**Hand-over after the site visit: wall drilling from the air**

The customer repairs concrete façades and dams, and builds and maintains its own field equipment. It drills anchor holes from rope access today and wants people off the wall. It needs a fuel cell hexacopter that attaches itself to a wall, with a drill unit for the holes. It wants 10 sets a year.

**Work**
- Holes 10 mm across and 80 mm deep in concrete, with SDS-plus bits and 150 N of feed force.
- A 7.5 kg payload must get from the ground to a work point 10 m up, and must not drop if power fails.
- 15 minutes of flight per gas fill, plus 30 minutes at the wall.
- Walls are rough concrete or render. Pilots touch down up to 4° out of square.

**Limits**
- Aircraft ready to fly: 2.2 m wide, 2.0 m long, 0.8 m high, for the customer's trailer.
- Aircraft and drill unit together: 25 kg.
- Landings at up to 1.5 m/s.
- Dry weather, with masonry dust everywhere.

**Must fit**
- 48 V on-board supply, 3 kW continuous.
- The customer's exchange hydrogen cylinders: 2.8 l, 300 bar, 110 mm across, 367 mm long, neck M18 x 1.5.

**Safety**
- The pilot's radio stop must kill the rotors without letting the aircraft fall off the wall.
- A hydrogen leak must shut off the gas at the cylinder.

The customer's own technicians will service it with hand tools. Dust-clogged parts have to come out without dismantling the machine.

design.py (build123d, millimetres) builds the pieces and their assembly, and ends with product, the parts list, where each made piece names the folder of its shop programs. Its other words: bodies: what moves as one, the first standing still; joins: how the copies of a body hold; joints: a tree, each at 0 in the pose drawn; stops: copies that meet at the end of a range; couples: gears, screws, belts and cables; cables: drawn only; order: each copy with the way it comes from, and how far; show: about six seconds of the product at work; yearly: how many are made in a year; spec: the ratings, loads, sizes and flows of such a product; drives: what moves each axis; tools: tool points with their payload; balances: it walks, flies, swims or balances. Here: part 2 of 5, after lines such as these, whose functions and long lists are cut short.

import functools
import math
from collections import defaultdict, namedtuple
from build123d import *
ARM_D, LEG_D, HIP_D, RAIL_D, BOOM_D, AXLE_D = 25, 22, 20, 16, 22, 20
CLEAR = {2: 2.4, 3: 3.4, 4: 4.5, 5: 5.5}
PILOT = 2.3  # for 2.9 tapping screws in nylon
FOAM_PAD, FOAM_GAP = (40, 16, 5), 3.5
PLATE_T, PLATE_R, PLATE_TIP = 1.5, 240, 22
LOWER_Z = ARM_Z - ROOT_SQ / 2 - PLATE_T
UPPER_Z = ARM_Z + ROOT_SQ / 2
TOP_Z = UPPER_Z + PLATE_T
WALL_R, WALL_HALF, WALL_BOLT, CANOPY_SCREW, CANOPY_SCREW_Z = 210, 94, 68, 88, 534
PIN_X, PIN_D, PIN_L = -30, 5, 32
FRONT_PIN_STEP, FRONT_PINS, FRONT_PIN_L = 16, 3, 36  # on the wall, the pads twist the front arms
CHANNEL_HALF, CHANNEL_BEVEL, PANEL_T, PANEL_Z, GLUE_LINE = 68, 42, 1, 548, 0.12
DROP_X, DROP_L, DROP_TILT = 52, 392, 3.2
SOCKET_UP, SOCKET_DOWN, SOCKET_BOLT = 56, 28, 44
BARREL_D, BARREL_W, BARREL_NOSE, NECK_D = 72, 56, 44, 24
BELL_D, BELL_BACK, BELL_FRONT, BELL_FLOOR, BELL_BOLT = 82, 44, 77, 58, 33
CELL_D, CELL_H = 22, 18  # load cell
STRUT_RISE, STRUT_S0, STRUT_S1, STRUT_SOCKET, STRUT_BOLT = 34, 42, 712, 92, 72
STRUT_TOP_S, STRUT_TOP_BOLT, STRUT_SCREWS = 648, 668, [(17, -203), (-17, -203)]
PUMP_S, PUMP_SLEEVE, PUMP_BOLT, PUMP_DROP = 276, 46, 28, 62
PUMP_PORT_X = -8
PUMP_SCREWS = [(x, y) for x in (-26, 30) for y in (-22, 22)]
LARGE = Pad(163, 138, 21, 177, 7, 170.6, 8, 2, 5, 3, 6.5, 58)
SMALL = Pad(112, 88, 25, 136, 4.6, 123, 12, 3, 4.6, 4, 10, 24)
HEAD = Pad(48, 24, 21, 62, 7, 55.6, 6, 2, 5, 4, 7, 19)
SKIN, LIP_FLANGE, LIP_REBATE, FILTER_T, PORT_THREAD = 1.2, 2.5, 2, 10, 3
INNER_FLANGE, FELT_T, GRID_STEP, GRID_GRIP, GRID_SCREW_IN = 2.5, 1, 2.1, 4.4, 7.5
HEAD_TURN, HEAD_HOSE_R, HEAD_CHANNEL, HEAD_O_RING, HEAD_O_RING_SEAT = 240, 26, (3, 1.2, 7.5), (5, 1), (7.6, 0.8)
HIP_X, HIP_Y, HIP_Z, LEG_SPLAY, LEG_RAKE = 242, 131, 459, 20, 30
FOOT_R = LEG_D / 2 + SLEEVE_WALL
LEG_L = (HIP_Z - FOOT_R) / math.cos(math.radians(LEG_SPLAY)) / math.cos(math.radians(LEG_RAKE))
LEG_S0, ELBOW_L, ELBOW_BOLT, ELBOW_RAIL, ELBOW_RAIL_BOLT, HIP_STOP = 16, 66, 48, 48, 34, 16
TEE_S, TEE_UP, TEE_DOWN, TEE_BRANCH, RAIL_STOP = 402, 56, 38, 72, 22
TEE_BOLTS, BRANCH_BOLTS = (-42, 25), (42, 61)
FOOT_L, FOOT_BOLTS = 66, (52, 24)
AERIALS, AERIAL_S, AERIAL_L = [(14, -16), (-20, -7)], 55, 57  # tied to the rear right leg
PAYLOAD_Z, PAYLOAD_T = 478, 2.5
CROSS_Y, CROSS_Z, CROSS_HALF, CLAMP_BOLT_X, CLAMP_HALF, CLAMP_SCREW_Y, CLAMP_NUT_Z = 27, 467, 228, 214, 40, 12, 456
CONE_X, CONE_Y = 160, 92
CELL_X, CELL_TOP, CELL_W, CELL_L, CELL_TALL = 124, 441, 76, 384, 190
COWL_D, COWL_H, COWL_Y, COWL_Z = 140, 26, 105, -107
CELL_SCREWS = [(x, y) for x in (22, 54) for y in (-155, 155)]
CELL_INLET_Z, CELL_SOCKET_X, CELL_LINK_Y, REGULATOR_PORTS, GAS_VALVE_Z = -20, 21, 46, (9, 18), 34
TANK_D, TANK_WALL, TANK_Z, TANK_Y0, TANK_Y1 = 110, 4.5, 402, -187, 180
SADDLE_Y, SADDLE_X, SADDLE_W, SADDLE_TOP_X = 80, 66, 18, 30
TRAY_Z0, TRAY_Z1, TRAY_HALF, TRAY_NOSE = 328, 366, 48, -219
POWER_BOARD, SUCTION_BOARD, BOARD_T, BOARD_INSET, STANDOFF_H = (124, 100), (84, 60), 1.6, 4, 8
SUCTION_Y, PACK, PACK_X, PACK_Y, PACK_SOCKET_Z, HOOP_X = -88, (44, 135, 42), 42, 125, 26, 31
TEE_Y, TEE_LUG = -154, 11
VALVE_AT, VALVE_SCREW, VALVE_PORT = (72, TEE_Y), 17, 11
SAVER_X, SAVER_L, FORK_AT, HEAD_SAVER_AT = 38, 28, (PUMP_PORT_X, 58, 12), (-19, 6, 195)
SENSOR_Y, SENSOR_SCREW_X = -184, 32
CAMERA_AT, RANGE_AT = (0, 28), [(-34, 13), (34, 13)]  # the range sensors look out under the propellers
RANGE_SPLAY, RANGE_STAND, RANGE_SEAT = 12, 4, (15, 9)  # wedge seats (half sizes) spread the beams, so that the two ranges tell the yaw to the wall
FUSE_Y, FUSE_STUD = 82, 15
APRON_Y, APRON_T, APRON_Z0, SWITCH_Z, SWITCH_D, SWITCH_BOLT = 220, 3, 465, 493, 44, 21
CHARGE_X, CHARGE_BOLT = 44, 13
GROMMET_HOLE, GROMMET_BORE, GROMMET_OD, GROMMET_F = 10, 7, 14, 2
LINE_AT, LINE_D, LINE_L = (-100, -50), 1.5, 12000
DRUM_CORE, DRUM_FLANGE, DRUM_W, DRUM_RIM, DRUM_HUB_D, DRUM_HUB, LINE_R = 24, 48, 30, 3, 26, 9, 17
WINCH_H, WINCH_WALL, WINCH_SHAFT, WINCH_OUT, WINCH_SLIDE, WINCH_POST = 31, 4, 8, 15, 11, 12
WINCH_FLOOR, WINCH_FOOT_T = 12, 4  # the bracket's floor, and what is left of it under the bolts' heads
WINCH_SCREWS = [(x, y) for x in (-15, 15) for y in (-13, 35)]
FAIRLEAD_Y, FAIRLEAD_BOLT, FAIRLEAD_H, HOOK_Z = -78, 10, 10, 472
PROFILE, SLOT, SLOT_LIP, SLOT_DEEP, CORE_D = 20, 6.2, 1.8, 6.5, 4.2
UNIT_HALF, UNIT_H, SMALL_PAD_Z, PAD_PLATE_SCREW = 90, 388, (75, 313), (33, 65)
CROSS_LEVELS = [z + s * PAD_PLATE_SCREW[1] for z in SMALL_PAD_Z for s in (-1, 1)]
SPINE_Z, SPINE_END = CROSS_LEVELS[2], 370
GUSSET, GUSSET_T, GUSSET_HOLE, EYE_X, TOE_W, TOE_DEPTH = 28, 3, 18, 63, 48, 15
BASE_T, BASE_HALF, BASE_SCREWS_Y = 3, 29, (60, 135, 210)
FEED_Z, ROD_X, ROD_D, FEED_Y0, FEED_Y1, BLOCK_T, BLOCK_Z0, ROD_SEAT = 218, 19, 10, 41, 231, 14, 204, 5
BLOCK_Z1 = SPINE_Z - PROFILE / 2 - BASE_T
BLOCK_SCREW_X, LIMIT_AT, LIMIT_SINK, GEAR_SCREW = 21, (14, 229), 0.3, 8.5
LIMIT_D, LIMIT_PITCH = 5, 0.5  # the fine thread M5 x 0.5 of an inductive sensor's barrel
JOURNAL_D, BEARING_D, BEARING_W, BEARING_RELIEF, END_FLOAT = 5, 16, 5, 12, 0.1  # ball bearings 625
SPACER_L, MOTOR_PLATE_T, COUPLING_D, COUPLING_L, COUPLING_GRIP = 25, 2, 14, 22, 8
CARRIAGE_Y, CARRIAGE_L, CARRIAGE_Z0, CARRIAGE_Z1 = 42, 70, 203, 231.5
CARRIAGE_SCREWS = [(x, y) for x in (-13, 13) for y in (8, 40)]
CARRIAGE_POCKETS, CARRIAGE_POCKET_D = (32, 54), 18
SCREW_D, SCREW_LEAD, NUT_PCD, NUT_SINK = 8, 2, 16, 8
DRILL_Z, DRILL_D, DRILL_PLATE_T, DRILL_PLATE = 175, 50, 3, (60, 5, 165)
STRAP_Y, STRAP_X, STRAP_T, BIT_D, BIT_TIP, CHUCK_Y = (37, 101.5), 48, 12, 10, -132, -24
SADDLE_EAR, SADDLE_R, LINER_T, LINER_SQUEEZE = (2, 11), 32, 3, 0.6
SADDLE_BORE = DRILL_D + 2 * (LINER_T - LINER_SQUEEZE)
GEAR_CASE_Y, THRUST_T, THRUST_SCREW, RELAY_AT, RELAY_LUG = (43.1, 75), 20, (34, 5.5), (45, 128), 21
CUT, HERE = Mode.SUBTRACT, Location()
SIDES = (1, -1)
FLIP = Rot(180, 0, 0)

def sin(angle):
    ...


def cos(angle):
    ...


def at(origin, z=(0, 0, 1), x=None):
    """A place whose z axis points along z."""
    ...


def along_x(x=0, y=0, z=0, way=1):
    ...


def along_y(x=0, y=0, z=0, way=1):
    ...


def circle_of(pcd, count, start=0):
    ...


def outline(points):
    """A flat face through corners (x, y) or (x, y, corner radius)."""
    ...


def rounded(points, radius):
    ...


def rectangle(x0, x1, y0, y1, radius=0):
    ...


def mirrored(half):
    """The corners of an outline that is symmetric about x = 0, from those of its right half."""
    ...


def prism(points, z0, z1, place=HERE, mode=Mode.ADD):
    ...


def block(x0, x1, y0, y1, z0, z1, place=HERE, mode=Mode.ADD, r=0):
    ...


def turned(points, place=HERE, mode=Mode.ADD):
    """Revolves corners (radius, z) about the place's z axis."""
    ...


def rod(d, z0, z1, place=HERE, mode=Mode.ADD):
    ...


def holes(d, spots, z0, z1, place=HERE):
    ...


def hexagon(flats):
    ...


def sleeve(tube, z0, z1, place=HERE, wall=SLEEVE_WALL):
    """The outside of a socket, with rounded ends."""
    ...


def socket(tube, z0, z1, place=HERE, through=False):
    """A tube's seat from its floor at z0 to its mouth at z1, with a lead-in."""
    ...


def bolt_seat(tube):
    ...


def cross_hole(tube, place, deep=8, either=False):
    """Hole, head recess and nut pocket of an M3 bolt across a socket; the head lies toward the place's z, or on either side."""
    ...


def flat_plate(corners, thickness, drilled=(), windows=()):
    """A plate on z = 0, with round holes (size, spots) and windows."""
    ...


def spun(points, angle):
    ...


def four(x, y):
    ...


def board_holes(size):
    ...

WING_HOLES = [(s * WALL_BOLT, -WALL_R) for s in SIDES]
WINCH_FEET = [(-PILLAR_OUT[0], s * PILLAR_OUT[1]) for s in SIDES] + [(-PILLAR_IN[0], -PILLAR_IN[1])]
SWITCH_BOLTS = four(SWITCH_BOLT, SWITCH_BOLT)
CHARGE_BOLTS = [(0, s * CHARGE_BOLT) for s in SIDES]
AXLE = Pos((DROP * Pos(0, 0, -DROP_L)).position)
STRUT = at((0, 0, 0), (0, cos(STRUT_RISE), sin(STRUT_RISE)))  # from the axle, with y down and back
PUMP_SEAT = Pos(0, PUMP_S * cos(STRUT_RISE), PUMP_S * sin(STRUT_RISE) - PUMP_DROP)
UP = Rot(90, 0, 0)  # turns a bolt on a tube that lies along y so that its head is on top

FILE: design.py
def socket_bolts():
    return [along_y(z=SOCKET_BOLT, way=-1), along_y(way=-1)]


def make_head_socket():
    """Ends a drop tube and holds the axle; the barrel lies toward -x."""
    inner = DROP_X - BARREL_W / 2 - 0.2
    with BuildPart() as part:
        turned([(0, -SOCKET_DOWN), (17.5, -SOCKET_DOWN, 7), (17.5, SOCKET_UP, 2), (0, SOCKET_UP)])
        rod(30, 0, inner, along_x(way=-1))
        block(12, 19.5, -4, 4, -SOCKET_DOWN + 8, SOCKET_UP - 6, r=2)
        socket(ARM_D, 13, SOCKET_UP)
        socket(AXLE_D, -9, inner, along_x(way=-1))
        for tube, bolt in zip((ARM_D, AXLE_D), socket_bolts()):
            cross_hole(tube, bolt)
    return part.part


BELL_BOLT_AT = along_x(y=-BELL_BOLT)
STRUT_BOLT_AT = STRUT * Pos(0, 0, STRUT_BOLT) * UP
NOSE = along_y(way=-1)


def make_head_barrel():
    """Turns freely on the axle until the strut is bolted."""
    r, half = BARREL_D / 2, BARREL_W / 2
    with BuildPart() as barrel:
        turned([(0, -half), (r, -half, 3), (r, half, 3), (0, half)], along_x())
        turned([(0, 20), (23, 20), (19, BARREL_NOSE), (0, BARREL_NOSE)], NOSE)
        sleeve(ARM_D, 20, STRUT_SOCKET, STRUT, 6)
        for turn in (15, 200):
            prism(spun([(-9, 14), (9, 14), (20, 25, 3), (0, 33, 12), (-20, 25, 3)], turn), 3 - half, half - 3, along_x(), CUT)
            rod(7, 25, r + 1, along_x() * Rot(0, 0, turn + 90) * along_x(), CUT)
        socket(AXLE_D, -half, half, along_x(), through=True)
        socket(NECK_D, 22, BARREL_NOSE, NOSE)
        socket(ARM_D, STRUT_S0, STRUT_SOCKET, STRUT)
        cross_hole(ARM_D, STRUT_BOLT_AT)
        cross_hole(ARM_D, BELL_BOLT_AT, 16)
        for s in SIDES:  # beside the nose, the bolt's recesses are open slots
            block(s * 20, s * half, -BARREL_NOSE, -BELL_BOLT, -2.9, 2.9, mode=CUT)
    return barrel.part


def make_head_bell():
    """Along z from the axle."""
    r = BELL_D / 2
    with BuildPart() as bell:
        turned([(0, 23), (NECK_D / 2 - 0.8, 23), (NECK_D / 2, 23.8), (NECK_D / 2, BELL_BACK), (19, BELL_BACK), (24, BELL_BACK + 5, 6), (r, BELL_BACK + 12, 7), (r, BELL_FRONT, 3),
                (HEAD.ring / 2 + 1.5, BELL_FRONT), (HEAD.ring / 2 + 1.5, BELL_FLOOR, 2), (0, BELL_FLOOR)])
        rod(CLEAR[5], 23, BELL_FLOOR, mode=CUT)
        rod(11, 23, BELL_FLOOR - 6, mode=CUT)
        rod(CLEAR[3], -NECK_D, NECK_D, along_x(z=BELL_BOLT), CUT)
        holes(5, [(0, 27)], BELL_BACK, BELL_FLOOR)  # for the load cell's lead
        holes(9, [(0, -HEAD_HOSE_R)], BELL_BACK, BELL_FLOOR, Rot(0, 0, HEAD_TURN))  # for the pad's hose
    return bell.part


def make_load_cell():
    with BuildPart() as cell:
        turned([(0, 0), (CELL_D / 2, 0), (CELL_D / 2, CELL_H - 3), (6, CELL_H - 3), (6, CELL_H), (0, CELL_H)])
        for z in (0, CELL_H - 7.5):
            rod(5, z, z + 7.5, mode=CUT)
    return cell.part


def pump_bolts():
    return [STRUT * Pos(0, 0, PUMP_S + s * PUMP_BOLT) * UP for s in SIDES]


def make_pump_bracket():
    with BuildPart() as bracket:
        sleeve(ARM_D, PUMP_S - PUMP_SLEEVE, PUMP_S + PUMP_SLEEVE, STRUT, 6)
        block(-33, 37, -29, 29, 0, 5, PUMP_SEAT, r=5)
        block(-11, 11, -14, 18, 4, PUMP_DROP - 6, PUMP_SEAT, r=5)
        prism([(-26, 4), (28, 4), (10, 32), (-10, 32)], -2, 2, PUMP_SEAT * along_y(way=-1))
        for bolt in pump_bolts():
            rod(9, -25, 0, bolt)
            rod(6.6, bolt_seat(ARM_D), 25, bolt, CUT)
            rod(3.2, 0, 20, bolt, CUT)
            rod(PILOT, -25, 0, bolt, CUT)
        socket(ARM_D, PUMP_S - PUMP_SLEEVE, PUMP_S + PUMP_SLEEVE, STRUT, through=True)
        holes(CLEAR[3], PUMP_SCREWS, 0, 5, PUMP_SEAT)
    return bracket.part


def make_vacuum_pump():
    """Hangs under z = 0; the head is at +x, the motor at -x."""
    with BuildPart() as pump:
        block(-33, 37, -28, 28, -8, 0, r=4)
        prism(rectangle(-30, 30, -66, -3, 10), 14, 42, along_x())
        prism(rectangle(-25, 25, -60, -6, 14), -20, 14, along_x())
        turned([(0, 20), (22, 20), (22, 68, 3), (8, 68), (8, 72), (0, 72)], along_x(z=-33, way=-1))
        for z in (-22, -46):
            rod(4.5, 22, 36, along_y(PUMP_PORT_X, 0, z))  # nipples for 6 x 4 hose
        holes(3, PUMP_SCREWS, -7, 0)
    return pump.part


STRUT_TOP_BOLT_AT = STRUT * Pos(0, 0, STRUT_TOP_BOLT) * UP


def make_strut_fitting():
    """Slides between the centre plates; its wings lead the strut's thrust to the front arms' roots."""
    z0, edge = LOWER_Z + PLATE_T, -PLATE_R * cos(30) - PLATE_TIP * sin(30) - 1
    with BuildPart() as fitting:
        block(-18, 18, -18, 18, STRUT_TOP_S, STRUT_S1 + 34, AXLE * STRUT, r=11)
        block(-30, 30, edge, -150, 480, z0, mode=CUT)
        prism([(-260, PANEL_Z - 1), (-234, PANEL_Z - 1), (-228, UPPER_Z), (-150, UPPER_Z), (-150, 600), (-260, 600)], -30, 30, along_x(), CUT)
        block(-24, 24, edge - 6, -192, z0, UPPER_Z, r=5)
        prism(mirrored([(WALL_HALF, -WALL_R - 1.5), (WALL_HALF, 1.5 - WALL_R), (20, 4 - WALL_R)]) + [(-20, -4 - WALL_R), (20, -4 - WALL_R)], z0, UPPER_Z)
        for x, y in WING_HOLES:
            rod(9, z0, UPPER_Z, Pos(x, y))
        holes(CLEAR[3], WING_HOLES, z0, UPPER_Z)
        socket(ARM_D, -STRUT_S1, -STRUT_TOP_S, AXLE * STRUT * FLIP)
        cross_hole(ARM_D, AXLE * STRUT_TOP_BOLT_AT)
        holes(CLEAR[4], STRUT_SCREWS, z0, UPPER_Z)
    return fitting.part


# ======== Suction pads: z points to the wall, from the plate's front face
# The lip is pressed on soft. As the cup's vacuum rises, it draws the air out of the powder through the felt ring under it,
# and the powder jams in the wall's shape; venting the cup softens it again.
def ring_spots(pad):
    return circle_of(pad.pcd, pad.screws, 22.5 if pad is LARGE else 0)


def port_spots(pad):
    """The hose's port, and the pressure sensor's; the head has its load cell instead."""
    return [(0, s * pad.port) for s in ((-1,) if pad is HEAD else SIDES)]


def grid_spots(pad):
    return [] if pad is HEAD else circle_of(pad.bore - 2 * GRID_SCREW_IN, 8, 22.5)


def make_pad_plate(pad):
    with BuildPart() as plate:
        with BuildSketch(Plane.XY.offset(-pad.plate)):
            Circle(pad.ring / 2)
            if pad is SMALL:
                RectangleRounded(2 * PAD_PLATE_SCREW[0] + 14, 2 * PAD_PLATE_SCREW[1] + 20, 2)
                with Locations(*four(*PAD_PLATE_SCREW)):
                    Circle(CLEAR[4] / 2, mode=CUT)
        extrude(amount=pad.plate)
        holes(pad.size, ring_spots(pad), -pad.plate, 0)
        if pad is not SMALL:
            holes(CLEAR[5], [(0, 0)], -pad.plate, 0)
        holes(5, port_spots(pad), -pad.plate, 0)
        if pad is HEAD:  # a channel leads from the cup to the port beside the load cell, and an O-ring seals the screw
            wide, deep, start = HEAD_CHANNEL
            with BuildSketch():
                with Locations((0, -(start + pad.port) / 2)):
                    SlotCenterToCenter(pad.port - start, wide, rotation=90)
            extrude(amount=-deep, mode=CUT)
            rod(HEAD_O_RING_SEAT[0], -HEAD_O_RING_SEAT[1], 0, mode=CUT)
        else:
            holes(2, grid_spots(pad), -pad.plate, 0)
    return plate.part


def lip_section(pad, inset):
    """The arch of the lip, or of the room in it."""
    r0, r1 = pad.bore / 2 + inset, pad.od / 2 - inset
    spring = pad.h - (pad.od - pad.bore) / 4
    arch = Edge.make_three_point_arc((r0, spring), ((r0 + r1) / 2, pad.h - inset), (r1, spring))
    return Rot(90, 0, 0) * Face(Wire([arch, *Wire.make_polygon([(r1, spring), (r1, 0), (r0, 0), (r0, spring)], close=False).edges()]))


def make_pad_lip(pad):
    with BuildPart() as lip:
        revolve(lip_section(pad, 0), Axis.Z)
        turned(rectangle(pad.bore / 2 - INNER_FLANGE, pad.od / 2 + 1.6, 0, LIP_FLANGE))
        revolve(lip_section(pad, SKIN), Axis.Z, mode=CUT)
        rod(pad.od - 2 * SKIN, 0, FELT_T, mode=CUT)
    return lip.part


def make_pad_fill(pad):
    with BuildPart() as fill:
        revolve(lip_section(pad, SKIN), Axis.Z)
        split(bisect_by=Plane.XY.offset(FELT_T))
    return fill.part


def make_pad_felt(pad):
    """Shuts the powder in, and lets its air pass under the lip's inner flange into the cup."""
    with BuildPart() as felt:
        turned(rectangle(pad.bore / 2 - INNER_FLANGE, pad.od / 2 - SKIN, 0, FELT_T))
    return felt.part


def make_pad_ring(pad):
    r0, r1 = pad.od / 2 + 0.2, pad.ring / 2
    with BuildPart() as ring:
        turned([(r0 + 1.6, 0), (r1, 0), (r1, pad.ring_h, 0.8), (r0, pad.ring_h, 0.8), (r0, LIP_REBATE), (r0 + 1.6, LIP_REBATE)])
        holes(CLEAR[pad.size], ring_spots(pad), 0, pad.ring_h)
        if pad.grip < pad.ring_h:
            holes(2.1 * pad.size, ring_spots(pad), pad.grip, pad.ring_h + 1)
    return ring.part


def make_pad_grid(pad):
    """Carries the filter, and clamps the lip's inner flange on the felt; air passes between its spokes and through the notches under its rim."""
    r = pad.bore / 2 - 0.2
    rim = [(r - 2.8, 0), (r - 2.8, GRID_STEP), (r, GRID_STEP), (r, pad.grid)]
    with BuildPart() as grid:
        if pad is HEAD:
            turned([(0, 0), *rim, (0, pad.grid)])
        else:
            turned([(r - 5, 0), *rim, (r - 5, pad.grid)])
            rod(18, 0, pad.grid)
            for k in range(4):
                block(3 - r, r - 3, -1.5, 1.5, 2, pad.grid, Rot(0, 0, 22.5 + 45 * k))
            for x, y in grid_spots(pad):
                rod(7, 0, pad.grid, Pos(x, y))
            holes(CLEAR[2], grid_spots(pad), 0, pad.grid)
            holes(4.2, grid_spots(pad), GRID_GRIP, pad.grid)
        rod(11, 0, pad.grid, mode=CUT)
        for turn in (0, 90):
            block(-r, r, -1.5, 1.5, 0, 1.5, Rot(0, 0, turn), CUT)
    return grid.part


def make_pad_filter(pad):
    """Cut over size: it is tucked into the lip, and pulls out for cleaning."""
    with BuildPart() as mat:
        rod(pad.bore + 1, 0, FILTER_T)
    return mat.part


def make_hose_fitting():
    """M5 push-in fitting for 6 mm hose."""
    with BuildPart() as fitting:
        prism(hexagon(10), 0, 4)
        turned([(0, -PORT_THREAD), (2.5, -PORT_THREAD), (2.5, 1), (4.9, 1), (4.9, 16), (4, 16), (4, 17.5), (5, 17.5), (5, 18.5), (0, 18.5)])
        rod(6, 4, 19, mode=CUT)
        rod(2.5, -PORT_THREAD, 4, mode=CUT)
    return fitting.part


def make_hose_barb():
    """M5 barb for 4 mm hose."""
    with BuildPart() as barb:
        prism(hexagon(7), 0, 3)
        turned([(0, -PORT_THREAD), (2.5, -PORT_THREAD), (2.5, 1), (1.3, 1), (1.3, 5), (1.7, 5), (1.2, 8), (0, 8)])
        rod(1.8, -PORT_THREAD, 8, mode=CUT)
    return barb.part


def make_pressure_sensor():
    """Behind the groove sits the plug of its lead, which pulls off when the pad is swapped."""
    with BuildPart() as sensor:
        rod(5, -PORT_THREAD, 0)
        prism(hexagon(12), 0, 5)
        turned([(0, 5), (5.5, 5), (5.5, 7), (4.8, 7), (4.8, 7.6), (5.5, 7.6), (5.5, 14, 1.5), (0, 14)])
        rod(2, -PORT_THREAD, 2, mode=CUT)
    return sensor.part


# ======== Landing gear: a leg runs along z from its hip, and its rails leave toward +y
RAIL_WAY = at((0, 0, 0), (0, cos(LEG_RAKE), -sin(LEG_RAKE)))
ELBOW_LEG_BOLT, ELBOW_HIP_BOLT = along_x(z=ELBOW_BOLT, way=-1), RAIL_WAY * along_x(z=ELBOW_RAIL_BOLT)
TEE_LEG_BOLTS = [along_x(z=s, way=-1) for s in TEE_BOLTS]
TEE_RAIL_BOLTS = [RAIL_WAY * along_x(z=s, way=-1) for s in BRANCH_BOLTS]
FOOT_LEG_BOLTS = [along_x(z=-s, way=-1) for s in FOOT_BOLTS]
LEG_END = LEG_L - 8


def make_hip_elbow():
    with BuildPart() as elbow:
        Sphere(FOOT_R + 0.3, rotation=(0, 90, 0))
        sleeve(LEG_D, 0, ELBOW_L)
        sleeve(HIP_D, 0, ELBOW_RAIL, RAIL_WAY, 5.5)
        socket(LEG_D, LEG_S0, ELBOW_L)
        turned([(0, -10), (9, -10, 8), (9, LEG_S0), (0, LEG_S0)], mode=CUT)
        socket(HIP_D, HIP_STOP, ELBOW_RAIL, RAIL_WAY)
        cross_hole(LEG_D, ELBOW_LEG_BOLT)
        cross_hole(HIP_D, ELBOW_HIP_BOLT, either=True)
    return elbow.part


def make_leg_tee():
    with BuildPart() as tee:
        sleeve(LEG_D, -TEE_UP, TEE_DOWN)
        sleeve(RAIL_D, 0, TEE_BRANCH, RAIL_WAY)
        socket(LEG_D, -TEE_UP, TEE_DOWN, through=True)
        socket(RAIL_D, RAIL_STOP, TEE_BRANCH, RAIL_WAY)
        for bolt in TEE_LEG_BOLTS:
            cross_hole(LEG_D, bolt)
        for bolt in TEE_RAIL_BOLTS:
            cross_hole(RAIL_D, bolt)
    return tee.part


def make_foot():
    """Along z from the centre of its round end."""
    with BuildPart() as foot:
        turned([(0, -FOOT_L), (FOOT_R, -FOOT_L, 2), (FOOT_R, FOOT_R, FOOT_R - 0.2), (0, FOOT_R)])
        socket(LEG_D, LEG_L - LEG_END, FOOT_L, FLIP)
        turned([(0, LEG_END - LEG_L), (9, LEG_END - LEG_L), (9, 10, 8), (0, 10)], mode=CUT)
        for bolt in FOOT_LEG_BOLTS:
            cross_hole(LEG_D, bolt)
    return foot.part


def make_hip_clamp():
    """At +x; holds a hip rail on the ends of the cross tubes, under the payload plate."""
    rail = along_y(HIP_X, 0, HIP_Z)
    with BuildPart() as clamp:
        prism([(200, CROSS_Z - 13, 2), (226, HIP_Z - 15, 4), (HIP_X + 16, HIP_Z - 15, 9), (HIP_X + 16, PAYLOAD_Z, 9), (200, PAYLOAD_Z)], -CLAMP_HALF, CLAMP_HALF, along_y(way=-1))
        socket(HIP_D, -CLAMP_HALF, CLAMP_HALF, rail, through=True)
        block(204, 219, -15, 15, HIP_Z - 1, PAYLOAD_Z, mode=CUT, r=3)
        for s in SIDES:
            socket(RAIL_D, -CROSS_HALF, -200, along_x(0, s * CROSS_Y, CROSS_Z, -1))
            rod(CLEAR[4], 440, PAYLOAD_Z, Pos(CLAMP_BOLT_X, s * CROSS_Y), CUT)
            prism(hexagon(7.3), 440, CLAMP_NUT_Z, Pos(CLAMP_BOLT_X, s * CROSS_Y), CUT)
            screw = along_x(HIP_X, s * CLAMP_SCREW_Y, HIP_Z)
            rod(6.6, 13, 20, screw, CUT)
            rod(3.2, 0, 13, screw, CUT)
            rod(PILOT, -22, 0, screw, CUT)
    return clamp.part


# ======== Power plant
CELL_HOLES = [(s * (CELL_X + x), y) for x, y in CELL_SCREWS for s in SIDES]
FAIRLEAD_HOLES = [(LINE_AT[0] + s * FAIRLEAD_BOLT, FAIRLEAD_Y) for s in SIDES]


def make_payload_plate():
    half = [(104, -94, 10), (138, -166, 8), (186, -166, 8), (200, -96, 10), (HIP_X - 6, -CLAMP_HALF, 10)]
    corners = mirrored(half + [(x, -y, r) for x, y, r in reversed(half)])
    drilled = [(CLEAR[4], CELL_HOLES + four(CLAMP_BOLT_X, CROSS_Y) + four(SADDLE_TOP_X, SADDLE_Y)), (CLEAR[5], four(CONE_X, CONE_Y)), (CLEAR[3], FAIRLEAD_HOLES)]
    window = rounded(mirrored([(114, -64), (180, -32), (180, 32), (114, 64)]), 12)
    return flat_plate(corners, PAYLOAD_T, drilled, [window])


def make_frame_cone():
    high = LOWER_Z - PAYLOAD_Z - PAYLOAD_T
    with BuildPart() as cone:
        turned([(0, 0), (32, 0), (32, 3), (20, 26, 10), (20, high), (0, high)])
        turned([(7, 0), (28.5, 0), (17, 24, 6), (17, high - 4, 2), (7, high - 4, 2)], mode=CUT)
        for z in (0, high - 14):
            rod(6, z, z + 14, mode=CUT)
    return cone.part


def make_fuel_cell():
    """Hangs under z = 0, with its air inlet at x = 0 and its two fans toward +x."""
    half = CELL_L / 2
    with BuildPart() as cell:
        block(0, CELL_W, -half, half, -CELL_TALL, 0)
        chamfer(cell.edges().filter_by(Axis.Z) + cell.edges().group_by(Axis.Z)[-1], 13)
        for s in SIDES:
            end = along_y(CELL_W / 2, s * half, 0, s) * Rot(0, 0, 90 + 90 * s)
            block(-17, 17, -CELL_TALL + 20, -36, -3, 0, end, CUT, 2)
            for z in (-26, -CELL_TALL + 10, -92):
                block(-21, 21, z - 3.5, z + 3.5, -3, 2, end, r=1.5)
            fan = along_x(CELL_W, s * COWL_Y, COWL_Z)
            r = COWL_D / 2
            turned([(r + 3, 0), (r, COWL_H, 3), (r - 6, COWL_H), (r - 6, 2), (24, 2), (24, 17, 4), (0, 17), (0, 0)], fan)
            for k in range(5):
                block(22, r - 9, -19, 19, -1, 1, fan * Rot(0, 0, 72 * k) * Pos(0, 0, 10) * Rot(18, 0, 0), r=7)
            for ring in range(9, COWL_D // 2 - 6, 9):
                turned(rectangle(ring - 0.9, ring + 0.9, COWL_H - 0.5, COWL_H + 1.3), fan)
            for k in range(3):
                block(4 - r, r - 4, -1, 1, COWL_H - 1, COWL_H + 1.8, fan * Rot(0, 0, 15 + 60 * k))
        with Locations(*[(0, y, -32 - 11 * k) for y in range(-150, 151, 50) for k in range(13)]):
            Box(8, 44, 6, mode=CUT)
        side = along_x(CELL_W)
        block(-0.6, 0.6, -CELL_TALL, -13, -0.8, 0, side, CUT)  # the seam between the two fans' covers
        holes(7, [(s * y, z) for s in SIDES for y in (12, half - 22) for z in (-24, 10 - CELL_TALL)], -3, 0, side)  # the covers' screws
        for s in SIDES:  # vents in the bevel along the top
            holes(3, [(s * y, v) for y in range(98, 171, 8) for v in (-4, 4)], -2, 1, at((CELL_W - 6.5, 0, -6.5), (1, 0, 1), (0, 1, 0)))
        holes(4, CELL_SCREWS, -10, 0)
        rod(8, -8, 0, Pos(CELL_SOCKET_X, CELL_LINK_Y), CUT)  # socket for start, stop and status
        rod(4, 0, 14, along_x(z=CELL_INLET_Z), CUT)  # push-in inlet for 4 mm hose
        block(CELL_SOCKET_X - 6, CELL_SOCKET_X + 6, -11, 11, -8, 0, mode=CUT, r=2)  # XT90 socket
    return cell.part


TANK = along_y(z=TANK_Z)
SADDLE_PAD_Z = TANK_Z + TANK_D / 2 + FOAM_GAP
TANK_OUTLINE = [(0, TANK_Y0), (16, TANK_Y0), (16, TANK_Y0 + 12, 4), (TANK_D / 2, TANK_Y0 + 26, 44), (TANK_D / 2, TANK_Y1, 46), (0, TANK_Y1)]


def make_hydrogen_cylinder():
    r = TANK_D / 2 - TANK_WALL
    with BuildPart() as tank:
        turned(TANK_OUTLINE)
        turned([(0, TANK_Y0 + 19), (12, TANK_Y0 + 19), (r, TANK_Y0 + 31, 40), (r, TANK_Y1 - TANK_WALL, 41), (0, TANK_Y1 - TANK_WALL)], mode=CUT)
        rod(18, TANK_Y0, TANK_Y0 + 20, mode=CUT)  # M18 x 1.5 neck
    return tank.part


def make_regulator():
    """Along z from the cylinder's neck; y is up."""
    with BuildPart() as valve:
        turned([(0, -16), (9, -16), (9, 0), (16, 0), (16, 44, 3), (11, 44), (11, 58), (15, 58), (15, 86, 4), (0, 86)])
        turned([(0, 0), (8, 0), (8, 26), (12, 26), (12, 40, 2), (0, 40)], at((0, 0, 30), (-0.3, 1, 0)))
        turned([(0, 0), (6, 0), (6, 24), (0, 24)], at((0, 0, 72), (0, 1, 0)))
        prism(hexagon(17), 0, 34, at((0, 0, 24), (0.8, -1, 0)))
        for z in REGULATOR_PORTS:  # push-in outlets for 4 mm hose
            rod(7.5, 0, 21, along_x(z=z, way=-1))
            rod(4, 12, 21, along_x(z=z, way=-1), CUT)
        turned([(0, 0), (6, 0), (6, 18), (9, 18), (9, 40, 2), (0, 40)], along_x(z=GAS_VALVE_Z, way=-1))  # the shut-off solenoid
        rod(6, 34, 40, along_x(z=GAS_VALVE_Z, way=-1), CUT)
    return valve.part


def make_cylinder_saddle():
    with BuildPart() as saddle:
        half = [(SADDLE_X + 7, TRAY_Z1), (SADDLE_X + 7, TRAY_Z1 + 16, 3), (TANK_D / 2 + 5, TRAY_Z1 + 26, 6), (TANK_D / 2 + 5, TANK_Z + 22, 20), (SADDLE_TOP_X + 7, PAYLOAD_Z)]
        prism(mirrored(half), -SADDLE_W / 2, SADDLE_W / 2, along_y(way=-1))
        rod(TANK_D + 2, -SADDLE_W, SADDLE_W, TANK, CUT)
        block(-TANK_D / 2 - 1, TANK_D / 2 + 1, -SADDLE_W, SADDLE_W, TRAY_Z1, TANK_Z, mode=CUT)
        block(-FOAM_PAD[0] / 2 - 0.5, FOAM_PAD[0] / 2 + 0.5, -SADDLE_W, SADDLE_W, TANK_Z, SADDLE_PAD_Z, mode=CUT)
        prism(rectangle(-20, 20, SADDLE_PAD_Z + 4, PAYLOAD_Z - 4, 4), -SADDLE_W, SADDLE_W, along_y(way=-1), CUT)
        holes(5, [(s * SADDLE_TOP_X, 0) for s in SIDES], PAYLOAD_Z - 12, PAYLOAD_Z)
        holes(5, [(s * SADDLE_X, 0) for s in SIDES], TRAY_Z1, TRAY_Z1 + 12)
    return saddle.part


def make_foam_pad():
    """Presses a pack or the cylinder into its seat."""
    length, width, thickness = FOAM_PAD
    return flat_plate(rectangle(-length / 2, length / 2, -width / 2, width / 2, 2), thickness)

def make_cylinder_tray():
    """A ribbed bumper under the cylinder, screwed to its two saddles."""
    end, nose = TANK_Y1 - 22, TRAY_NOSE + TRAY_HALF
    with BuildPart() as tray:
        block(-TRAY_HALF, TRAY_HALF, nose, end, TRAY_Z0, TRAY_Z1)
        rod(2 * TRAY_HALF, TRAY_Z0, TRAY_Z1, Pos(0, nose))
        fillet(tray.edges().group_by(Axis.Z)[0], 7)
        holes(11, [((TRAY_HALF + 2) * cos(a), nose - (TRAY_HALF + 2) * sin(a)) for a in range(18, 163, 18)], TRAY_Z0, TRAY_Z1)
        rod(2 * TRAY_HALF - 12, TRAY_Z0 + 2, TRAY_Z1, Pos(0, nose), CUT)
        for y0, y1 in ((nose, -SADDLE_Y - 3), (3 - SADDLE_Y, SADDLE_Y - 3), (SADDLE_Y + 3, end - 4)):
            prism(rectangle(2 - TRAY_HALF, TRAY_HALF - 2, TRAY_Z0 + 2, TRAY_Z1 + 9, 5), -y1, -y0, along_y(way=-1), CUT)
        block(1 - TRAY_HALF, TRAY_HALF - 1, TANK_Y0 + 38, TANK_Y0 + 42, TRAY_Z0 + 8, TRAY_Z1)  # the rib that the cylinder's shoulder meets
        for s in SIDES:
            block(-SADDLE_X - 7, SADDLE_X + 7, s * SADDLE_Y - SADDLE_W / 2, s * SADDLE_Y + SADDLE_W / 2, TRAY_Z1 - 8, TRAY_Z1, r=5)
        turned(TANK_OUTLINE, TANK, CUT)
        holes(CLEAR[4], four(SADDLE_X, SADDLE_Y), TRAY_Z0, TRAY_Z1)
    return tray.part


# ======== Avionics
def make_board(size):
    return flat_plate(rectangle(-size[0] / 2, size[0] / 2, -size[1] / 2, size[1] / 2, 3), BOARD_T, [(3.2, board_holes(size))])


ALL_ROUND = (0, 90, 180, 270)


def make_case(length, width, height, screw=0, rows=(90,), lid=False):
    """A bought module with a row of sockets in each side that faces one of these bearings, or in its lid, and screw lugs if it has them."""
    with BuildPart() as case:
        block(-length / 2, length / 2, -width / 2, width / 2, 0, height, r=3)
        chamfer(case.edges().group_by(Axis.Z)[-1], 1.5)
        for bearing in rows:
            out, wide = (width, length) if bearing % 180 else (length, width)
            block(out / 2 - 5, out / 2, 7 - wide / 2, wide / 2 - 7, height / 2 - 3, height / 2 + 3, Rot(0, 0, bearing), CUT)
        if lid:
            block(4 - length / 2, length / 2 - 4, 4 - width / 2, width / 2 - 4, height - 2, height, mode=CUT, r=2)
        if screw:
            block(-screw - 5, screw + 5, -6, 6, 0, 2, r=3)
            holes(CLEAR[3], [(s * screw, 0) for s in SIDES], 0, 2)
    return case.part


def make_antenna():
    with BuildPart() as antenna:
        turned([(0, 0), (20, 0), (20, 3), (5, 6), (5, 88), (28, 92), (28, 104, 7), (0, 106)])
    return antenna.part


def make_aerial():
    with BuildPart() as aerial:
        turned([(1, 0), (3.5, 0), (3.5, 10), (4.5, 11), (4.5, 24), (4, AERIAL_L, 1.5), (0, AERIAL_L), (0, 14), (1, 14)])
    return aerial.part


def make_hydrogen_sensor():
    """Its head stands under the canopy's crown."""
    with BuildPart() as sensor:
        turned([(0, 0), (14, 0), (14, 3), (3, 6), (3, 120), (10, 122), (10, 140, 2), (0, 140)])
        holes(2.5, circle_of(10, 6), 137, 140)
    return sensor.part


def make_main_switch():
    """Battery isolator; z = 0 is the panel's face, and two M6 studs stand behind."""
    with BuildPart() as switch:
        block(-SWITCH_BOLT - 6, SWITCH_BOLT + 6, -SWITCH_BOLT - 6, SWITCH_BOLT + 6, 0, 3, r=5)
        turned([(0, -36), (SWITCH_D / 2, -36, 3), (SWITCH_D / 2, 0), (0, 0)])
        for s in SIDES:
            rod(6, -50, -36, Pos(s * 12, 0))
            prism(hexagon(10), -47, -42, Pos(s * 12, 0))
        rod(10.1, -12, 3, mode=CUT)
        holes(CLEAR[3], SWITCH_BOLTS, 0, 3)
    return switch.part


def make_main_switch_knob():
    with BuildPart() as knob:
        turned([(0, -12), (5, -12), (5, 3.3), (18, 3.3), (18, 8, 2), (0, 8)])
        block(-18, 18, -4, 4, 7, 22, r=3)
    return knob.part


def make_charge_socket():
    """Keyed XT60 panel socket."""
    with BuildPart() as socket_:
        block(-7, 7, -CHARGE_BOLT - 4, CHARGE_BOLT + 4, 0, 2, r=3)
        block(-4.3, 4.3, -8.1, 8.1, -14, 4, r=1)
        prism([(-3.4, -7), (3.4, -7), (3.4, 5), (1.5, 7), (-1.5, 7), (-3.4, 5)], -4, 4, mode=CUT)
        holes(CLEAR[3], CHARGE_BOLTS, 0, 2)
    return socket_.part


def make_blade_fuse():
    with BuildPart() as holder:
        block(-12, 12, -6, 6, 0, 20, r=2)
        rod(3, -12, 12, along_x(z=10), CUT)
    return holder.part


def make_battery():
    with BuildPart() as pack:
        prism(rectangle(-PACK[0] / 2, PACK[0] / 2, 0, PACK[2], 4), -PACK[1] / 2, PACK[1] / 2, along_y(way=-1))
        block(-18, 18, -PACK[1] / 2, 6 - PACK[1] / 2, PACK_SOCKET_Z - 4, PACK_SOCKET_Z + 4, mode=CUT)
    return pack.part


def make_battery_hoop():
    """Shuts a pack in on all sides."""
    half, high, end = PACK[0] / 2 + 0.5, PACK[2] + FOAM_GAP, PACK[1] / 2 + 0.5
    with BuildPart() as hoop:
        prism(mirrored([(HOOP_X + 5, 0), (HOOP_X + 5, 4), (half + 2, 4, 1.5), (half + 2, high + 2, 4)]), -16, 16, along_y(way=-1))
        prism(mirrored([(end + 3, high - 14), (end + 3, high + 4, 3)]), -9, 9, along_x())
        prism(mirrored([(half, 0), (half, high, 2)]), -end, end, along_y(way=-1), CUT)
        holes(CLEAR[3], [(s * HOOP_X, 0) for s in SIDES], 0, 4)
    return hoop.part


def make_vent_valve():
    """Solenoid vent valve with a check valve, and push-in ports for 6 mm hose at both ends."""
    with BuildPart() as valve:
        block(-VALVE_SCREW - 4, VALVE_SCREW + 4, -7, 7, 0, 2, r=2)
        block(-12, 12, -9, 9, 0, 20, r=2)
        block(-10, 10, -8, 8, 20, 44, r=3)
        rod(11, -13.5, 13.5, along_x(z=VALVE_PORT))
        rod(6, -14, 14, along_x(z=VALVE_PORT), CUT)
        holes(CLEAR[3], [(s * VALVE_SCREW, 0) for s in SIDES], 0, 2)
    return valve.part


def make_hose_tee():
    with BuildPart() as tee:
        for place, start in ((along_x(), -18), (FLIP, 0)):
            rod(11, start, 18, place)
        block(-4, 4, -TEE_LUG - 4, -4, -VALVE_PORT, 2 - VALVE_PORT, r=2)
        holes(CLEAR[3], [(0, -TEE_LUG)], -VALVE_PORT, 0)
        for place, start in ((along_x(), -18), (FLIP, 0)):
            rod(6, start, 18, place, CUT)
    return tee.part


def make_saver_valve(hose):
    """In line, along z. It closes down to a fine bleed when its pad draws free air, so that the other pads keep their vacuum."""
    r, half = hose / 2, SAVER_L / 2
    with BuildPart() as valve:
        turned([(r, -half), (r + 2, -half), (r + 2, -6), (r + 3, -6), (r + 3, 6), (r + 2, 6), (r + 2, half), (r, half), (r, 4), (1.25, 4), (1.25, -4), (r, -4)])
    return valve.part


def make_hose_fork():
    """Push-in Y along z: 6 mm hose below, 6 and 4 mm hose above."""
    with BuildPart() as fork:
        rod(11, -16, -3)
        block(-11, 11, -5.5, 5.5, -4, 16, r=5)
        rod(6, -16, 0, mode=CUT)
        block(-7, 7, -1.5, 1.5, -1, 3, mode=CUT)
        for x, hose in ((5.5, 6), (-5.5, 4)):
            rod(hose, 2, 16, Pos(x, 0), CUT)
    return fork.part


def make_grommet():
    """The plate lies in its groove, under z = 0; its tapered lip is pushed through from above."""
    bore, hole, r = GROMMET_BORE / 2, GROMMET_HOLE / 2, GROMMET_OD / 2
    with BuildPart() as grommet:
        turned([(bore, -PLATE_T - GROMMET_F), (hole - 0.6, -PLATE_T - GROMMET_F), (hole + 0.6, -PLATE_T), (hole, -PLATE_T), (hole, 0), (r, 0), (r, GROMMET_F, 1), (bore, GROMMET_F, 0.4)])
    return grommet.part


def make_plug_pair():
    with BuildPart() as plug:
        prism(mirrored([(8, -4.2, 1), (8, 2), (6, 4.2)]), -12, 12)
        block(-5.5, 5.5, -3, 3, -12, 12, mode=CUT, r=2)
    return plug.part


def make_pack_fuse():
    """Its two studs lie under a cover, and the leads come in from above."""
    with BuildPart() as holder:
        block(-9, 9, -24, 24, 0, 18, r=3)
        holes(5.5, [(0, s * FUSE_STUD) for s in SIDES], 8, 18)
    return holder.part


def make_sensor_bracket():
    with BuildPart() as bracket:
        block(-50, 50, 0, 15, 0, 3, r=2)
        prism(mirrored([(50, 0), (50, RANGE_AT[0][1] + 11, 3), (13, CAMERA_AT[1] + 13, 3)]), -3, 0, along_y(way=-1))
        w, h = RANGE_SEAT
        for x, z in RANGE_AT:
            slope = math.copysign(w * math.tan(math.radians(RANGE_SPLAY)), x)
            prism([(x - w, 0), (x - w, -RANGE_STAND - slope), (x + w, -RANGE_STAND + slope), (x + w, 0)], z - h, z + h)
        holes(CLEAR[3], [(s * SENSOR_SCREW_X, 9) for s in SIDES], 0, 3)
        holes(8, [CAMERA_AT, *RANGE_AT], -3, 2 * RANGE_STAND, along_y(way=-1))
    return bracket.part


def make_camera():
    with BuildPart() as camera:
        block(-11, 11, -11, 11, 0, 12, r=2)
        turned([(0, 12), (7, 12), (7, 24, 1), (5, 24), (0, 25)])
    return camera.part


def make_range_sensor():
    with BuildPart() as sensor:
        block(-17, 13, -9, 9, 0, 13, Pos(2, 0), r=4)
        holes(9, [(-7, 0), (7, 0)], 11, 13)
    return sensor.part


# ======== Winch: z runs forward along the drum's axis from the gearbox's face, y is up
DRUM_Z0 = WINCH_WALL + 1
DRUM_Z1 = DRUM_Z0 + DRUM_HUB + DRUM_W + 2 * DRUM_RIM
DRUM_MIDDLE = DRUM_Z1 - DRUM_RIM - DRUM_W / 2
POST_Z1 = DRUM_Z1 + WINCH_SLIDE + WINCH_POST
WINCH = along_y(LINE_AT[0] - LINE_R, LINE_AT[1] + DRUM_MIDDLE, TOP_Z + WINCH_H, -1)
DRUM_BOLT = along_y(z=DRUM_Z0 + DRUM_HUB / 2 + 0.5)


def make_winch_bracket():
    """Stands on three of the plates' pillars; its deep floor carries the post across the upper plate's window.
    The drum drops in beside the post, slides onto the motor's shaft, and runs on the post's pin."""
    x, y = WINCH.position.X, WINCH.position.Y
    (x0, y1), _, (x1, y0) = WINCH_FEET
    front, floor = y - POST_Z1, TOP_Z + WINCH_FLOOR
    with BuildPart() as bracket:
        prism(rounded([(x0 - 6, y1 + 6), (x0 - 6, y - DRUM_Z1 - 10), (x - 20, front - 2), (x1 + 6, front - 2), (x1 + 6, y0 + 10), (x + 28, y - 8), (x + 28, y1 + 6)], 5), TOP_Z, floor)
        block(x - 18, x + LINE_R + 8, y - DRUM_Z1 - WINCH_SLIDE, y - DRUM_Z0, TOP_Z, floor, mode=CUT, r=5)
        block(x - 18, x + 18, y + 6, y1 - 2, TOP_Z, floor, mode=CUT, r=5)
        prism([(-22, 1 - WINCH_H), (22, 1 - WINCH_H), (22, 42, 6), (-22, 42, 6)], 0, WINCH_WALL, WINCH)
        prism([(-10, 1 - WINCH_H), (10, 1 - WINCH_H), (7, 7, 5), (-7, 7, 5)], POST_Z1 - WINCH_POST, POST_Z1, WINCH)
        rod(14, 0, WINCH_WALL, WINCH, CUT)
        holes(CLEAR[4], WINCH_SCREWS, 0, WINCH_WALL, WINCH)
        rod(PIN_D, POST_Z1 - WINCH_POST, POST_Z1, WINCH, CUT)
        holes(CLEAR[3], WINCH_FEET, TOP_Z, floor)
        holes(6.6, WINCH_FEET, TOP_Z + WINCH_FOOT_T, floor)
    return bracket.part


def make_winch_motor():
    """Worm gear motor 58 x 40; the worm locks itself, so the load stays up without power."""
    with BuildPart() as motor:
        block(-20, 20, -18, 40, -33, 0, r=3)
        rod(13, 0, 1)
        turned([(0, 40), (15.5, 40), (15.5, 92, 1.5), (13, 92), (13, 102, 2), (0, 102)], along_y(z=-16.5))
        rod(WINCH_SHAFT + 0.1, -20, 1, mode=CUT)
        holes(4, WINCH_SCREWS, -6, 0)
    return motor.part


def make_winch_shaft():
    r = WINCH_SHAFT / 2
    with BuildPart() as shaft:
        turned([(0, -20), (r, -20), (r, WINCH_OUT - 0.5), (r - 0.5, WINCH_OUT), (0, WINCH_OUT)])
        rod(3.1, -r, r, DRUM_BOLT, CUT)
    return shaft.part


def make_winch_drum():
    """A cross bolt drives it; the line is knotted behind a hole in the flange."""
    hub, flange, core, z0 = DRUM_HUB_D / 2, DRUM_FLANGE / 2, DRUM_CORE / 2, DRUM_Z0 + DRUM_HUB
    with BuildPart() as drum:
        turned([(0, DRUM_Z0), (hub, DRUM_Z0), (hub, z0), (flange, z0), (flange, z0 + DRUM_RIM, 1), (core, z0 + DRUM_RIM, 1),
                (core, DRUM_Z1 - DRUM_RIM, 1), (flange, DRUM_Z1 - DRUM_RIM, 1), (flange, DRUM_Z1), (0, DRUM_Z1)])
        socket(WINCH_SHAFT, -WINCH_OUT - 0.5, -DRUM_Z0, FLIP)
        socket(PIN_D, POST_Z1 - FRONT_PIN_L - 1, DRUM_Z1)
        cross_hole(RAIL_D, DRUM_BOLT, 4)
        holes(2.5, [(core + 2.5, 0)], DRUM_Z1 - DRUM_RIM, DRUM_Z1)
    return drum.part


def make_fairlead():
    """On the payload plate, about the line. It keeps the line clear of the fuel cell when the fans swing the drill unit toward the wall."""
    back = FAIRLEAD_Y - LINE_AT[1]
    with BuildPart() as fairlead:
        prism(mirrored([(FAIRLEAD_BOLT + 6, back - 6, 4), (FAIRLEAD_BOLT + 6, back + 6, 4), (10, 0)]), 0, 6)
        turned([(0, -PAYLOAD_T - 2), (10, -PAYLOAD_T - 2, 1), (10, FAIRLEAD_H, 1), (0, FAIRLEAD_H)])
        turned([(0, -PAYLOAD_T - 2), (7, -PAYLOAD_T - 2), (2, 2, 8), (5, FAIRLEAD_H), (0, FAIRLEAD_H)], mode=CUT)
        holes(CLEAR[3], [(s * FAIRLEAD_BOLT, back) for s in SIDES], 0, 6)
    return fairlead.part


def make_hook():
    """Swivel snap hook under a weight that keeps the empty line taut; it hangs from z = 0."""
    with BuildPart() as hook:
        turned([(0, 0), (8, 0, 3), (8, -20, 3), (3, -22), (3, -27), (0, -27)])
        prism([(-4, -26, 2), (4, -26, 2), (11, -62, 9), (-11, -62, 9)], -2, 2, along_x())
        prism([(-1.5, -32, 1), (1.5, -32, 1), (6.5, -58, 5), (-6.5, -58, 5)], -2, 2, along_x(), CUT)
        rod(LINE_D + 0.5, -12, 0, mode=CUT)
    return hook.part


# ======== Drill unit
def profile_section():
    """20 x 20 aluminium profile with four 6 mm slots."""
    h = PROFILE / 2
    slot = [(h, -SLOT / 2), (h - SLOT_LIP, -SLOT / 2), (h - SLOT_LIP, -5.4), (6.6, -5.4), (h - SLOT_DEEP, -2.8)]
    side = slot + [(x, -y) for x, y in reversed(slot)] + [(h, h - 1), (h - 1, h)]
    return [(round(x, 3), round(y, 3)) for k in range(4) for x, y in spun(side, 90 * k)]


def make_profile(length, tapped=0, across=(), sideways=()):
    """Along z, centred; tapped: depth of M5 in each end; across: (station, hole, counterbore) drilled along y; sideways: stations of M3 holes along x."""
    with BuildPart() as bar:
        prism(profile_section(), -length / 2, length / 2)
        rod(CORE_D, -length / 2, length / 2, mode=CUT)
        for s in SIDES if tapped else ():
            rod(5, length / 2 - tapped, length / 2, HERE if s > 0 else FLIP, CUT)
        for z, d, bore in across:
            rod(d, -PROFILE, PROFILE, along_y(z=z), CUT)
            if bore:
                rod(bore, PROFILE / 2 - SLOT_DEEP, PROFILE, along_y(z=z, way=-1), CUT)
        for z in sideways:
            rod(CLEAR[3], -PROFILE, PROFILE, along_x(z=z), CUT)
    return bar.part


CROSS_L, SPINE_L = 2 * (UNIT_HALF - PROFILE), SPINE_END - PROFILE
FACING = (1, -1, 1, -1)  # on which side of each cross piece its gussets lie
GUSSET_LEVELS = [z + f * (PROFILE / 2 + GUSSET_HOLE) for z, f in zip(CROSS_LEVELS, FACING)]  # the gussets' bolts lie deep in the uprights' outer slots
PROFILES = {"Upright": (UNIT_H, 0, [((PROFILE - UNIT_H) / 2, CLEAR[3], 0)], [z - UNIT_H / 2 for z in GUSSET_LEVELS]), "Cross piece": (CROSS_L, 0, [], []),
            "Spine cross piece": (CROSS_L, 0, [(0, CLEAR[5], 9)], []), "Spine": (SPINE_L, 14, [], [])}


def make_gusset():
    """Its legs lie along x and y from the corner."""
    with BuildPart() as gusset:
        prism([(0, 0), (GUSSET, 0), (GUSSET, GUSSET_T), (GUSSET_T, GUSSET), (0, GUSSET)], -9, 9)
        block(GUSSET_T, GUSSET, GUSSET_T, GUSSET, -6.5, 6.5, mode=CUT)
        rod(CLEAR[4], 0, GUSSET_T, along_y(GUSSET_HOLE), CUT)
        rod(CLEAR[4], 0, GUSSET_T, along_x(y=GUSSET_HOLE), CUT)
    return gusset.part


def make_toe():
    """The upright's slot is at x = 0, and the toe reaches in toward -x."""
    h = PROFILE / 2
    with BuildPart() as toe:
        prism([(0, -h + 1), (0, h), (-TOE_DEPTH, h, 6), (-TOE_DEPTH, -h + 1, 6)], h - TOE_W, h, along_x())
        block(-2.9, 2.9, 0, 4, -h + 1, h)
        rod(PILOT, -4, 11, along_y(way=-1), CUT)
    return toe.part


def make_left_toe():
    with BuildPart() as toe:
        add(make_toe().mirror(Plane.YZ))
    return toe.part


def make_eye_bolt():
    with BuildPart() as eye:
        turned([(0, -6), (2, -6), (2, 0), (5.5, 0), (5.5, 2.5), (3, 6.5), (0, 6.5)])
        with Locations(along_y(z=14)):
            Torus(7.5, 2)
    return eye.part


FEED_BASE_HOLES = [(s * BLOCK_SCREW_X, y) for y in (FEED_Y0 - BLOCK_T / 2, FEED_Y1 + BLOCK_T / 2) for s in SIDES]


def make_feed_base():
    front, _, rear = BASE_SCREWS_Y
    corners = mirrored([(BASE_HALF, FEED_Y0 - BLOCK_T, 2), (BASE_HALF, front, 8), (12, front + 20, 8), (12, rear - 20, 8), (BASE_HALF, rear, 8), (BASE_HALF, FEED_Y1 + BLOCK_T, 2)])
    return flat_plate(corners, BASE_T, [(CLEAR[3], FEED_BASE_HOLES), (CLEAR[4], [(0, y) for y in BASE_SCREWS_Y])])


BLOCK_OUTLINE = mirrored([(BASE_HALF, BLOCK_Z0 - FEED_Z, 6), (BASE_HALF, BLOCK_Z1 - FEED_Z, 2)])
ROD_SPOTS = [(s * ROD_X, 0) for s in SIDES]
LIMIT_SPOT = (LIMIT_AT[0], LIMIT_AT[1] - FEED_Z)
GEAR_SPOTS = [(s * GEAR_SCREW, 0) for s in SIDES]


def make_end_block(motor):
    """z runs outward from the face that stops the carriage; y is up from the feed's axis. The floor of its bearing's seat takes the screw's thrust."""
    with BuildPart() as end:
        prism(BLOCK_OUTLINE, 0, BLOCK_T)
        holes(ROD_D + 0.02, ROD_SPOTS, 0, ROD_SEAT)
        holes(CLEAR[5], ROD_SPOTS, 0, BLOCK_T)
        holes(LIMIT_D, [LIMIT_SPOT], 0, BLOCK_T)
        rod(BEARING_D, 0, BEARING_W, mode=CUT)
        rod(BEARING_RELIEF, 0, BLOCK_T if motor else BEARING_W + 2, mode=CUT)
        for s in SIDES:
            rod(3, BLOCK_Z1 - FEED_Z - 7, BLOCK_Z1 - FEED_Z, along_y(s * BLOCK_SCREW_X, 0, BLOCK_T / 2), CUT)
    return end.part


def make_carriage():
    """z runs forward from its rear face; y is up from the feed's axis."""
    low = CARRIAGE_Z0 - FEED_Z
    with BuildPart() as carriage:
        block(-BASE_HALF, BASE_HALF, -CARRIAGE_L, 0, low, CARRIAGE_Z1 - FEED_Z, along_y(), r=2)
        holes(ROD_D + 2, ROD_SPOTS, 0, CARRIAGE_L)
        holes(10.5, [(0, 0)], 0, CARRIAGE_L)
        holes(23, [(0, 0)], 0, NUT_SINK)
        holes(3, circle_of(NUT_PCD, 2), NUT_SINK, NUT_SINK + 7)
        for z in CARRIAGE_POCKETS:
            rod(CARRIAGE_POCKET_D, low, CARRIAGE_Z1 - FEED_Z, along_y(z=z), CUT)
        for x, y in CARRIAGE_SCREWS:
            rod(4, low, low + 7, along_y(x, 0, CARRIAGE_L - y), CUT)
    return carriage.part


def make_bush(bore, length):
    """As sold. Pressed into its H7 seat, the bore closes by 0.05 and keeps 0.06 to 0.08 of play on an h8 rod."""
    with BuildPart() as bush:
        turned(rectangle(bore / 2 + 0.055, bore / 2 + 1.025, 0, length))
    return bush.part


ROD_L = FEED_Y1 - FEED_Y0 + 2 * ROD_SEAT


def make_guide_rod():
    r = (ROD_D - 0.02) / 2
    with BuildPart() as bar:
        turned([(0, 0), (r - 0.5, 0), (r, 0.5), (r, ROD_L - 0.5), (r - 0.5, ROD_L), (0, ROD_L)])
        for z in (0, ROD_L - 14):
            rod(5, z, z + 14, mode=CUT)
    return bar.part


def make_gear_motor():
    with BuildPart() as motor:
        turned([(0, -68), (11, -68), (11, -56), (12.2, -56), (12.2, -25), (12.5, -25), (12.5, 0), (2.03, 0), (2.03, -9), (0, -9)])
        holes(3, GEAR_SPOTS, -6, 0)
    return motor.part


def make_gear_motor_shaft():
    with BuildPart() as shaft:
        turned([(0, -9), (2, -9), (2, 11.7), (1.7, 12), (0, 12)])
        block(1.5, 2, -2, 2, 3, 12, mode=CUT)
    return shaft.part


def make_motor_plate():
    corners = mirrored([(8, -13, 6), (ROD_X + 6, -6, 4), (ROD_X + 6, 6, 4), (8, 13, 6)])
    return flat_plate(corners, MOTOR_PLATE_T, [(CLEAR[5], ROD_SPOTS), (CLEAR[3], GEAR_SPOTS), (7.2, [(0, 0)])])


COUPLING_Z = BLOCK_T + 1


def make_coupling():
    """Beam coupling with a clamp screw in each hub; it passes torque only. The screw's journal enters at z = 0, the motor's shaft at the other end."""
    with BuildPart() as coupling:
        turned([(JOURNAL_D / 2, 0), (COUPLING_D / 2, 0, 0.5), (COUPLING_D / 2, COUPLING_L, 0.5), (2, COUPLING_L), (2, COUPLING_L / 2), (JOURNAL_D / 2, COUPLING_L / 2)])
        for z in (3, COUPLING_L - 3):
            block(0, COUPLING_D, -0.4, 0.4, z - 3, z + 3, mode=CUT)
            rod(3.2, 3, COUPLING_D, along_y(4.6, 0, z), CUT)
        for z in (9, 11, 13):
            turned(rectangle(5, COUPLING_D, z - 0.25, z + 0.25), mode=CUT)
    return coupling.part


def make_bearing_ring(outer):
    with BuildPart() as ring:
        turned(rectangle(*((4.6, BEARING_D / 2) if outer else (JOURNAL_D / 2, 4.25)), 0, BEARING_W))
    return ring.part


LEAD_L = FEED_Y1 - FEED_Y0 - END_FLOAT


def make_lead_screw():
    """Along z from its rear shoulder. It stands between two ball bearings: the rear one takes the drilling thrust, the front one the pull."""
    r, tail, nose = JOURNAL_D / 2, -COUPLING_Z - COUPLING_GRIP, LEAD_L + BEARING_W + 1
    with BuildPart() as screw:
        turned([(0, tail), (r - 0.4, tail), (r, tail + 0.4), (r, 0), (SCREW_D / 2, 0), (SCREW_D / 2, LEAD_L), (r, LEAD_L), (r, nose - 0.4), (r - 0.4, nose), (0, nose)])
    return screw.part


def make_lead_nut():
    with BuildPart() as nut:
        turned([(SCREW_D / 2 + 0.05, -3.5), (11, -3.5), (11, 0), (5.1, 0), (5.1, 11), (SCREW_D / 2 + 0.05, 11)])
        holes(3.5, circle_of(NUT_PCD, 4), -3.5, 0)
    return nut.part


def make_limit_switch():
    with BuildPart() as switch:
        turned([(0, LIMIT_SINK), (LIMIT_D / 2, LIMIT_SINK), (LIMIT_D / 2, BLOCK_T), (3.6, BLOCK_T), (3.6, BLOCK_T + 2.5), (2, BLOCK_T + 2.5), (2, BLOCK_T + 6), (0, BLOCK_T + 6)])
    return switch.part


STRAP_HOLES = [(s * STRAP_X, y) for y in STRAP_Y for s in SIDES]
THRUST_Y = GEAR_CASE_Y[1] + THRUST_T / 2
THRUST_HOLES = [(x, THRUST_Y + y) for x, y in four(*THRUST_SCREW)]
RELAY_HOLE = (RELAY_AT[0], RELAY_AT[1] + RELAY_LUG)


def make_drill_plate():
    half, y0, y1 = DRILL_PLATE
    drilled = [(CLEAR[4], STRAP_HOLES + THRUST_HOLES + [RELAY_HOLE] + [(x, CARRIAGE_Y + y) for x, y in CARRIAGE_SCREWS])]
    return flat_plate(rectangle(-half, half, y0, y1, 4), DRILL_PLATE_T, drilled, [rectangle(-48, 28, 122, y1 - 10, 8)])


def cradle_outline(right, bore, top):
    """A U about the hammer's axis, from the corners of its outside's right half; it is open upward at top."""
    r = bore / 2
    arch = Edge.make_three_point_arc((-r, 0), (0, -r), (r, 0))
    room = Face(Wire([arch, *Wire.make_polygon([(r, 0), (r, top + 1), (-r, top + 1), (-r, 0)], close=False).edges()]))
    return (outline(mirrored(right)) - room).face()


def saddle_outline():
    r, (low, high) = SADDLE_R, SADDLE_EAR
    return cradle_outline([(r, -r, r - 2), (r, low, 4), (STRAP_X + 7, low, 1), (STRAP_X + 7, high, 1)], SADDLE_BORE, high)


def make_drill_saddle():
    """z runs along the hammer, y up from its axis. Bolted tight on its spacers, it squeezes its liner by a fifth, and that presses the hammer against the plate."""
    with BuildPart() as saddle:
        extrude(Pos(0, 0, -STRAP_T / 2) * saddle_outline(), STRAP_T, dir=(0, 0, 1))
        for s in SIDES:
            rod(CLEAR[4], *SADDLE_EAR, along_y(s * STRAP_X), CUT)
    return saddle.part


def make_saddle_liner():
    with BuildPart() as liner:
        turned(rectangle(SADDLE_BORE / 2 - LINER_T, SADDLE_BORE / 2, -STRAP_T / 2, STRAP_T / 2))
        split(bisect_by=Plane.XZ)
    return liner.part


def thrust_outline(top=DRILL_D / 2):
    r, half = DRILL_D / 2, THRUST_SCREW[0] + 7
    return cradle_outline([(r + 3, -r - 6, 18), (r + 8, 4, 10), (half, 12, 4), (half, top)], DRILL_D + 1, top)


def make_thrust_block():
    """Framed as the saddle. The hammer's gear case bears on its front face, and its legs are screwed to the plate beside the carriage."""
    top = DRILL_D / 2
    with BuildPart() as thrust:
        extrude(Pos(0, 0, -THRUST_T / 2) * thrust_outline(), THRUST_T, dir=(0, 0, 1))
        for x, z in four(*THRUST_SCREW):
            rod(4, top - 10, top, along_y(x, 0, z), CUT)
    return thrust.part


def make_hammer_relay():
    """Its socket faces +x."""
    with BuildPart() as relay:
        block(-14, 14, -14, 14, 0, 25, r=2)
        block(-7, 7, 0, RELAY_LUG + 6, 0, 2, r=3)
        block(9, 14, -10, 10, 5, 21, mode=CUT)
        holes(CLEAR[4], [(0, RELAY_LUG)], 0, 2)
    return relay.part


HAMMER = along_y(z=DRILL_Z)  # z runs back along the spindle
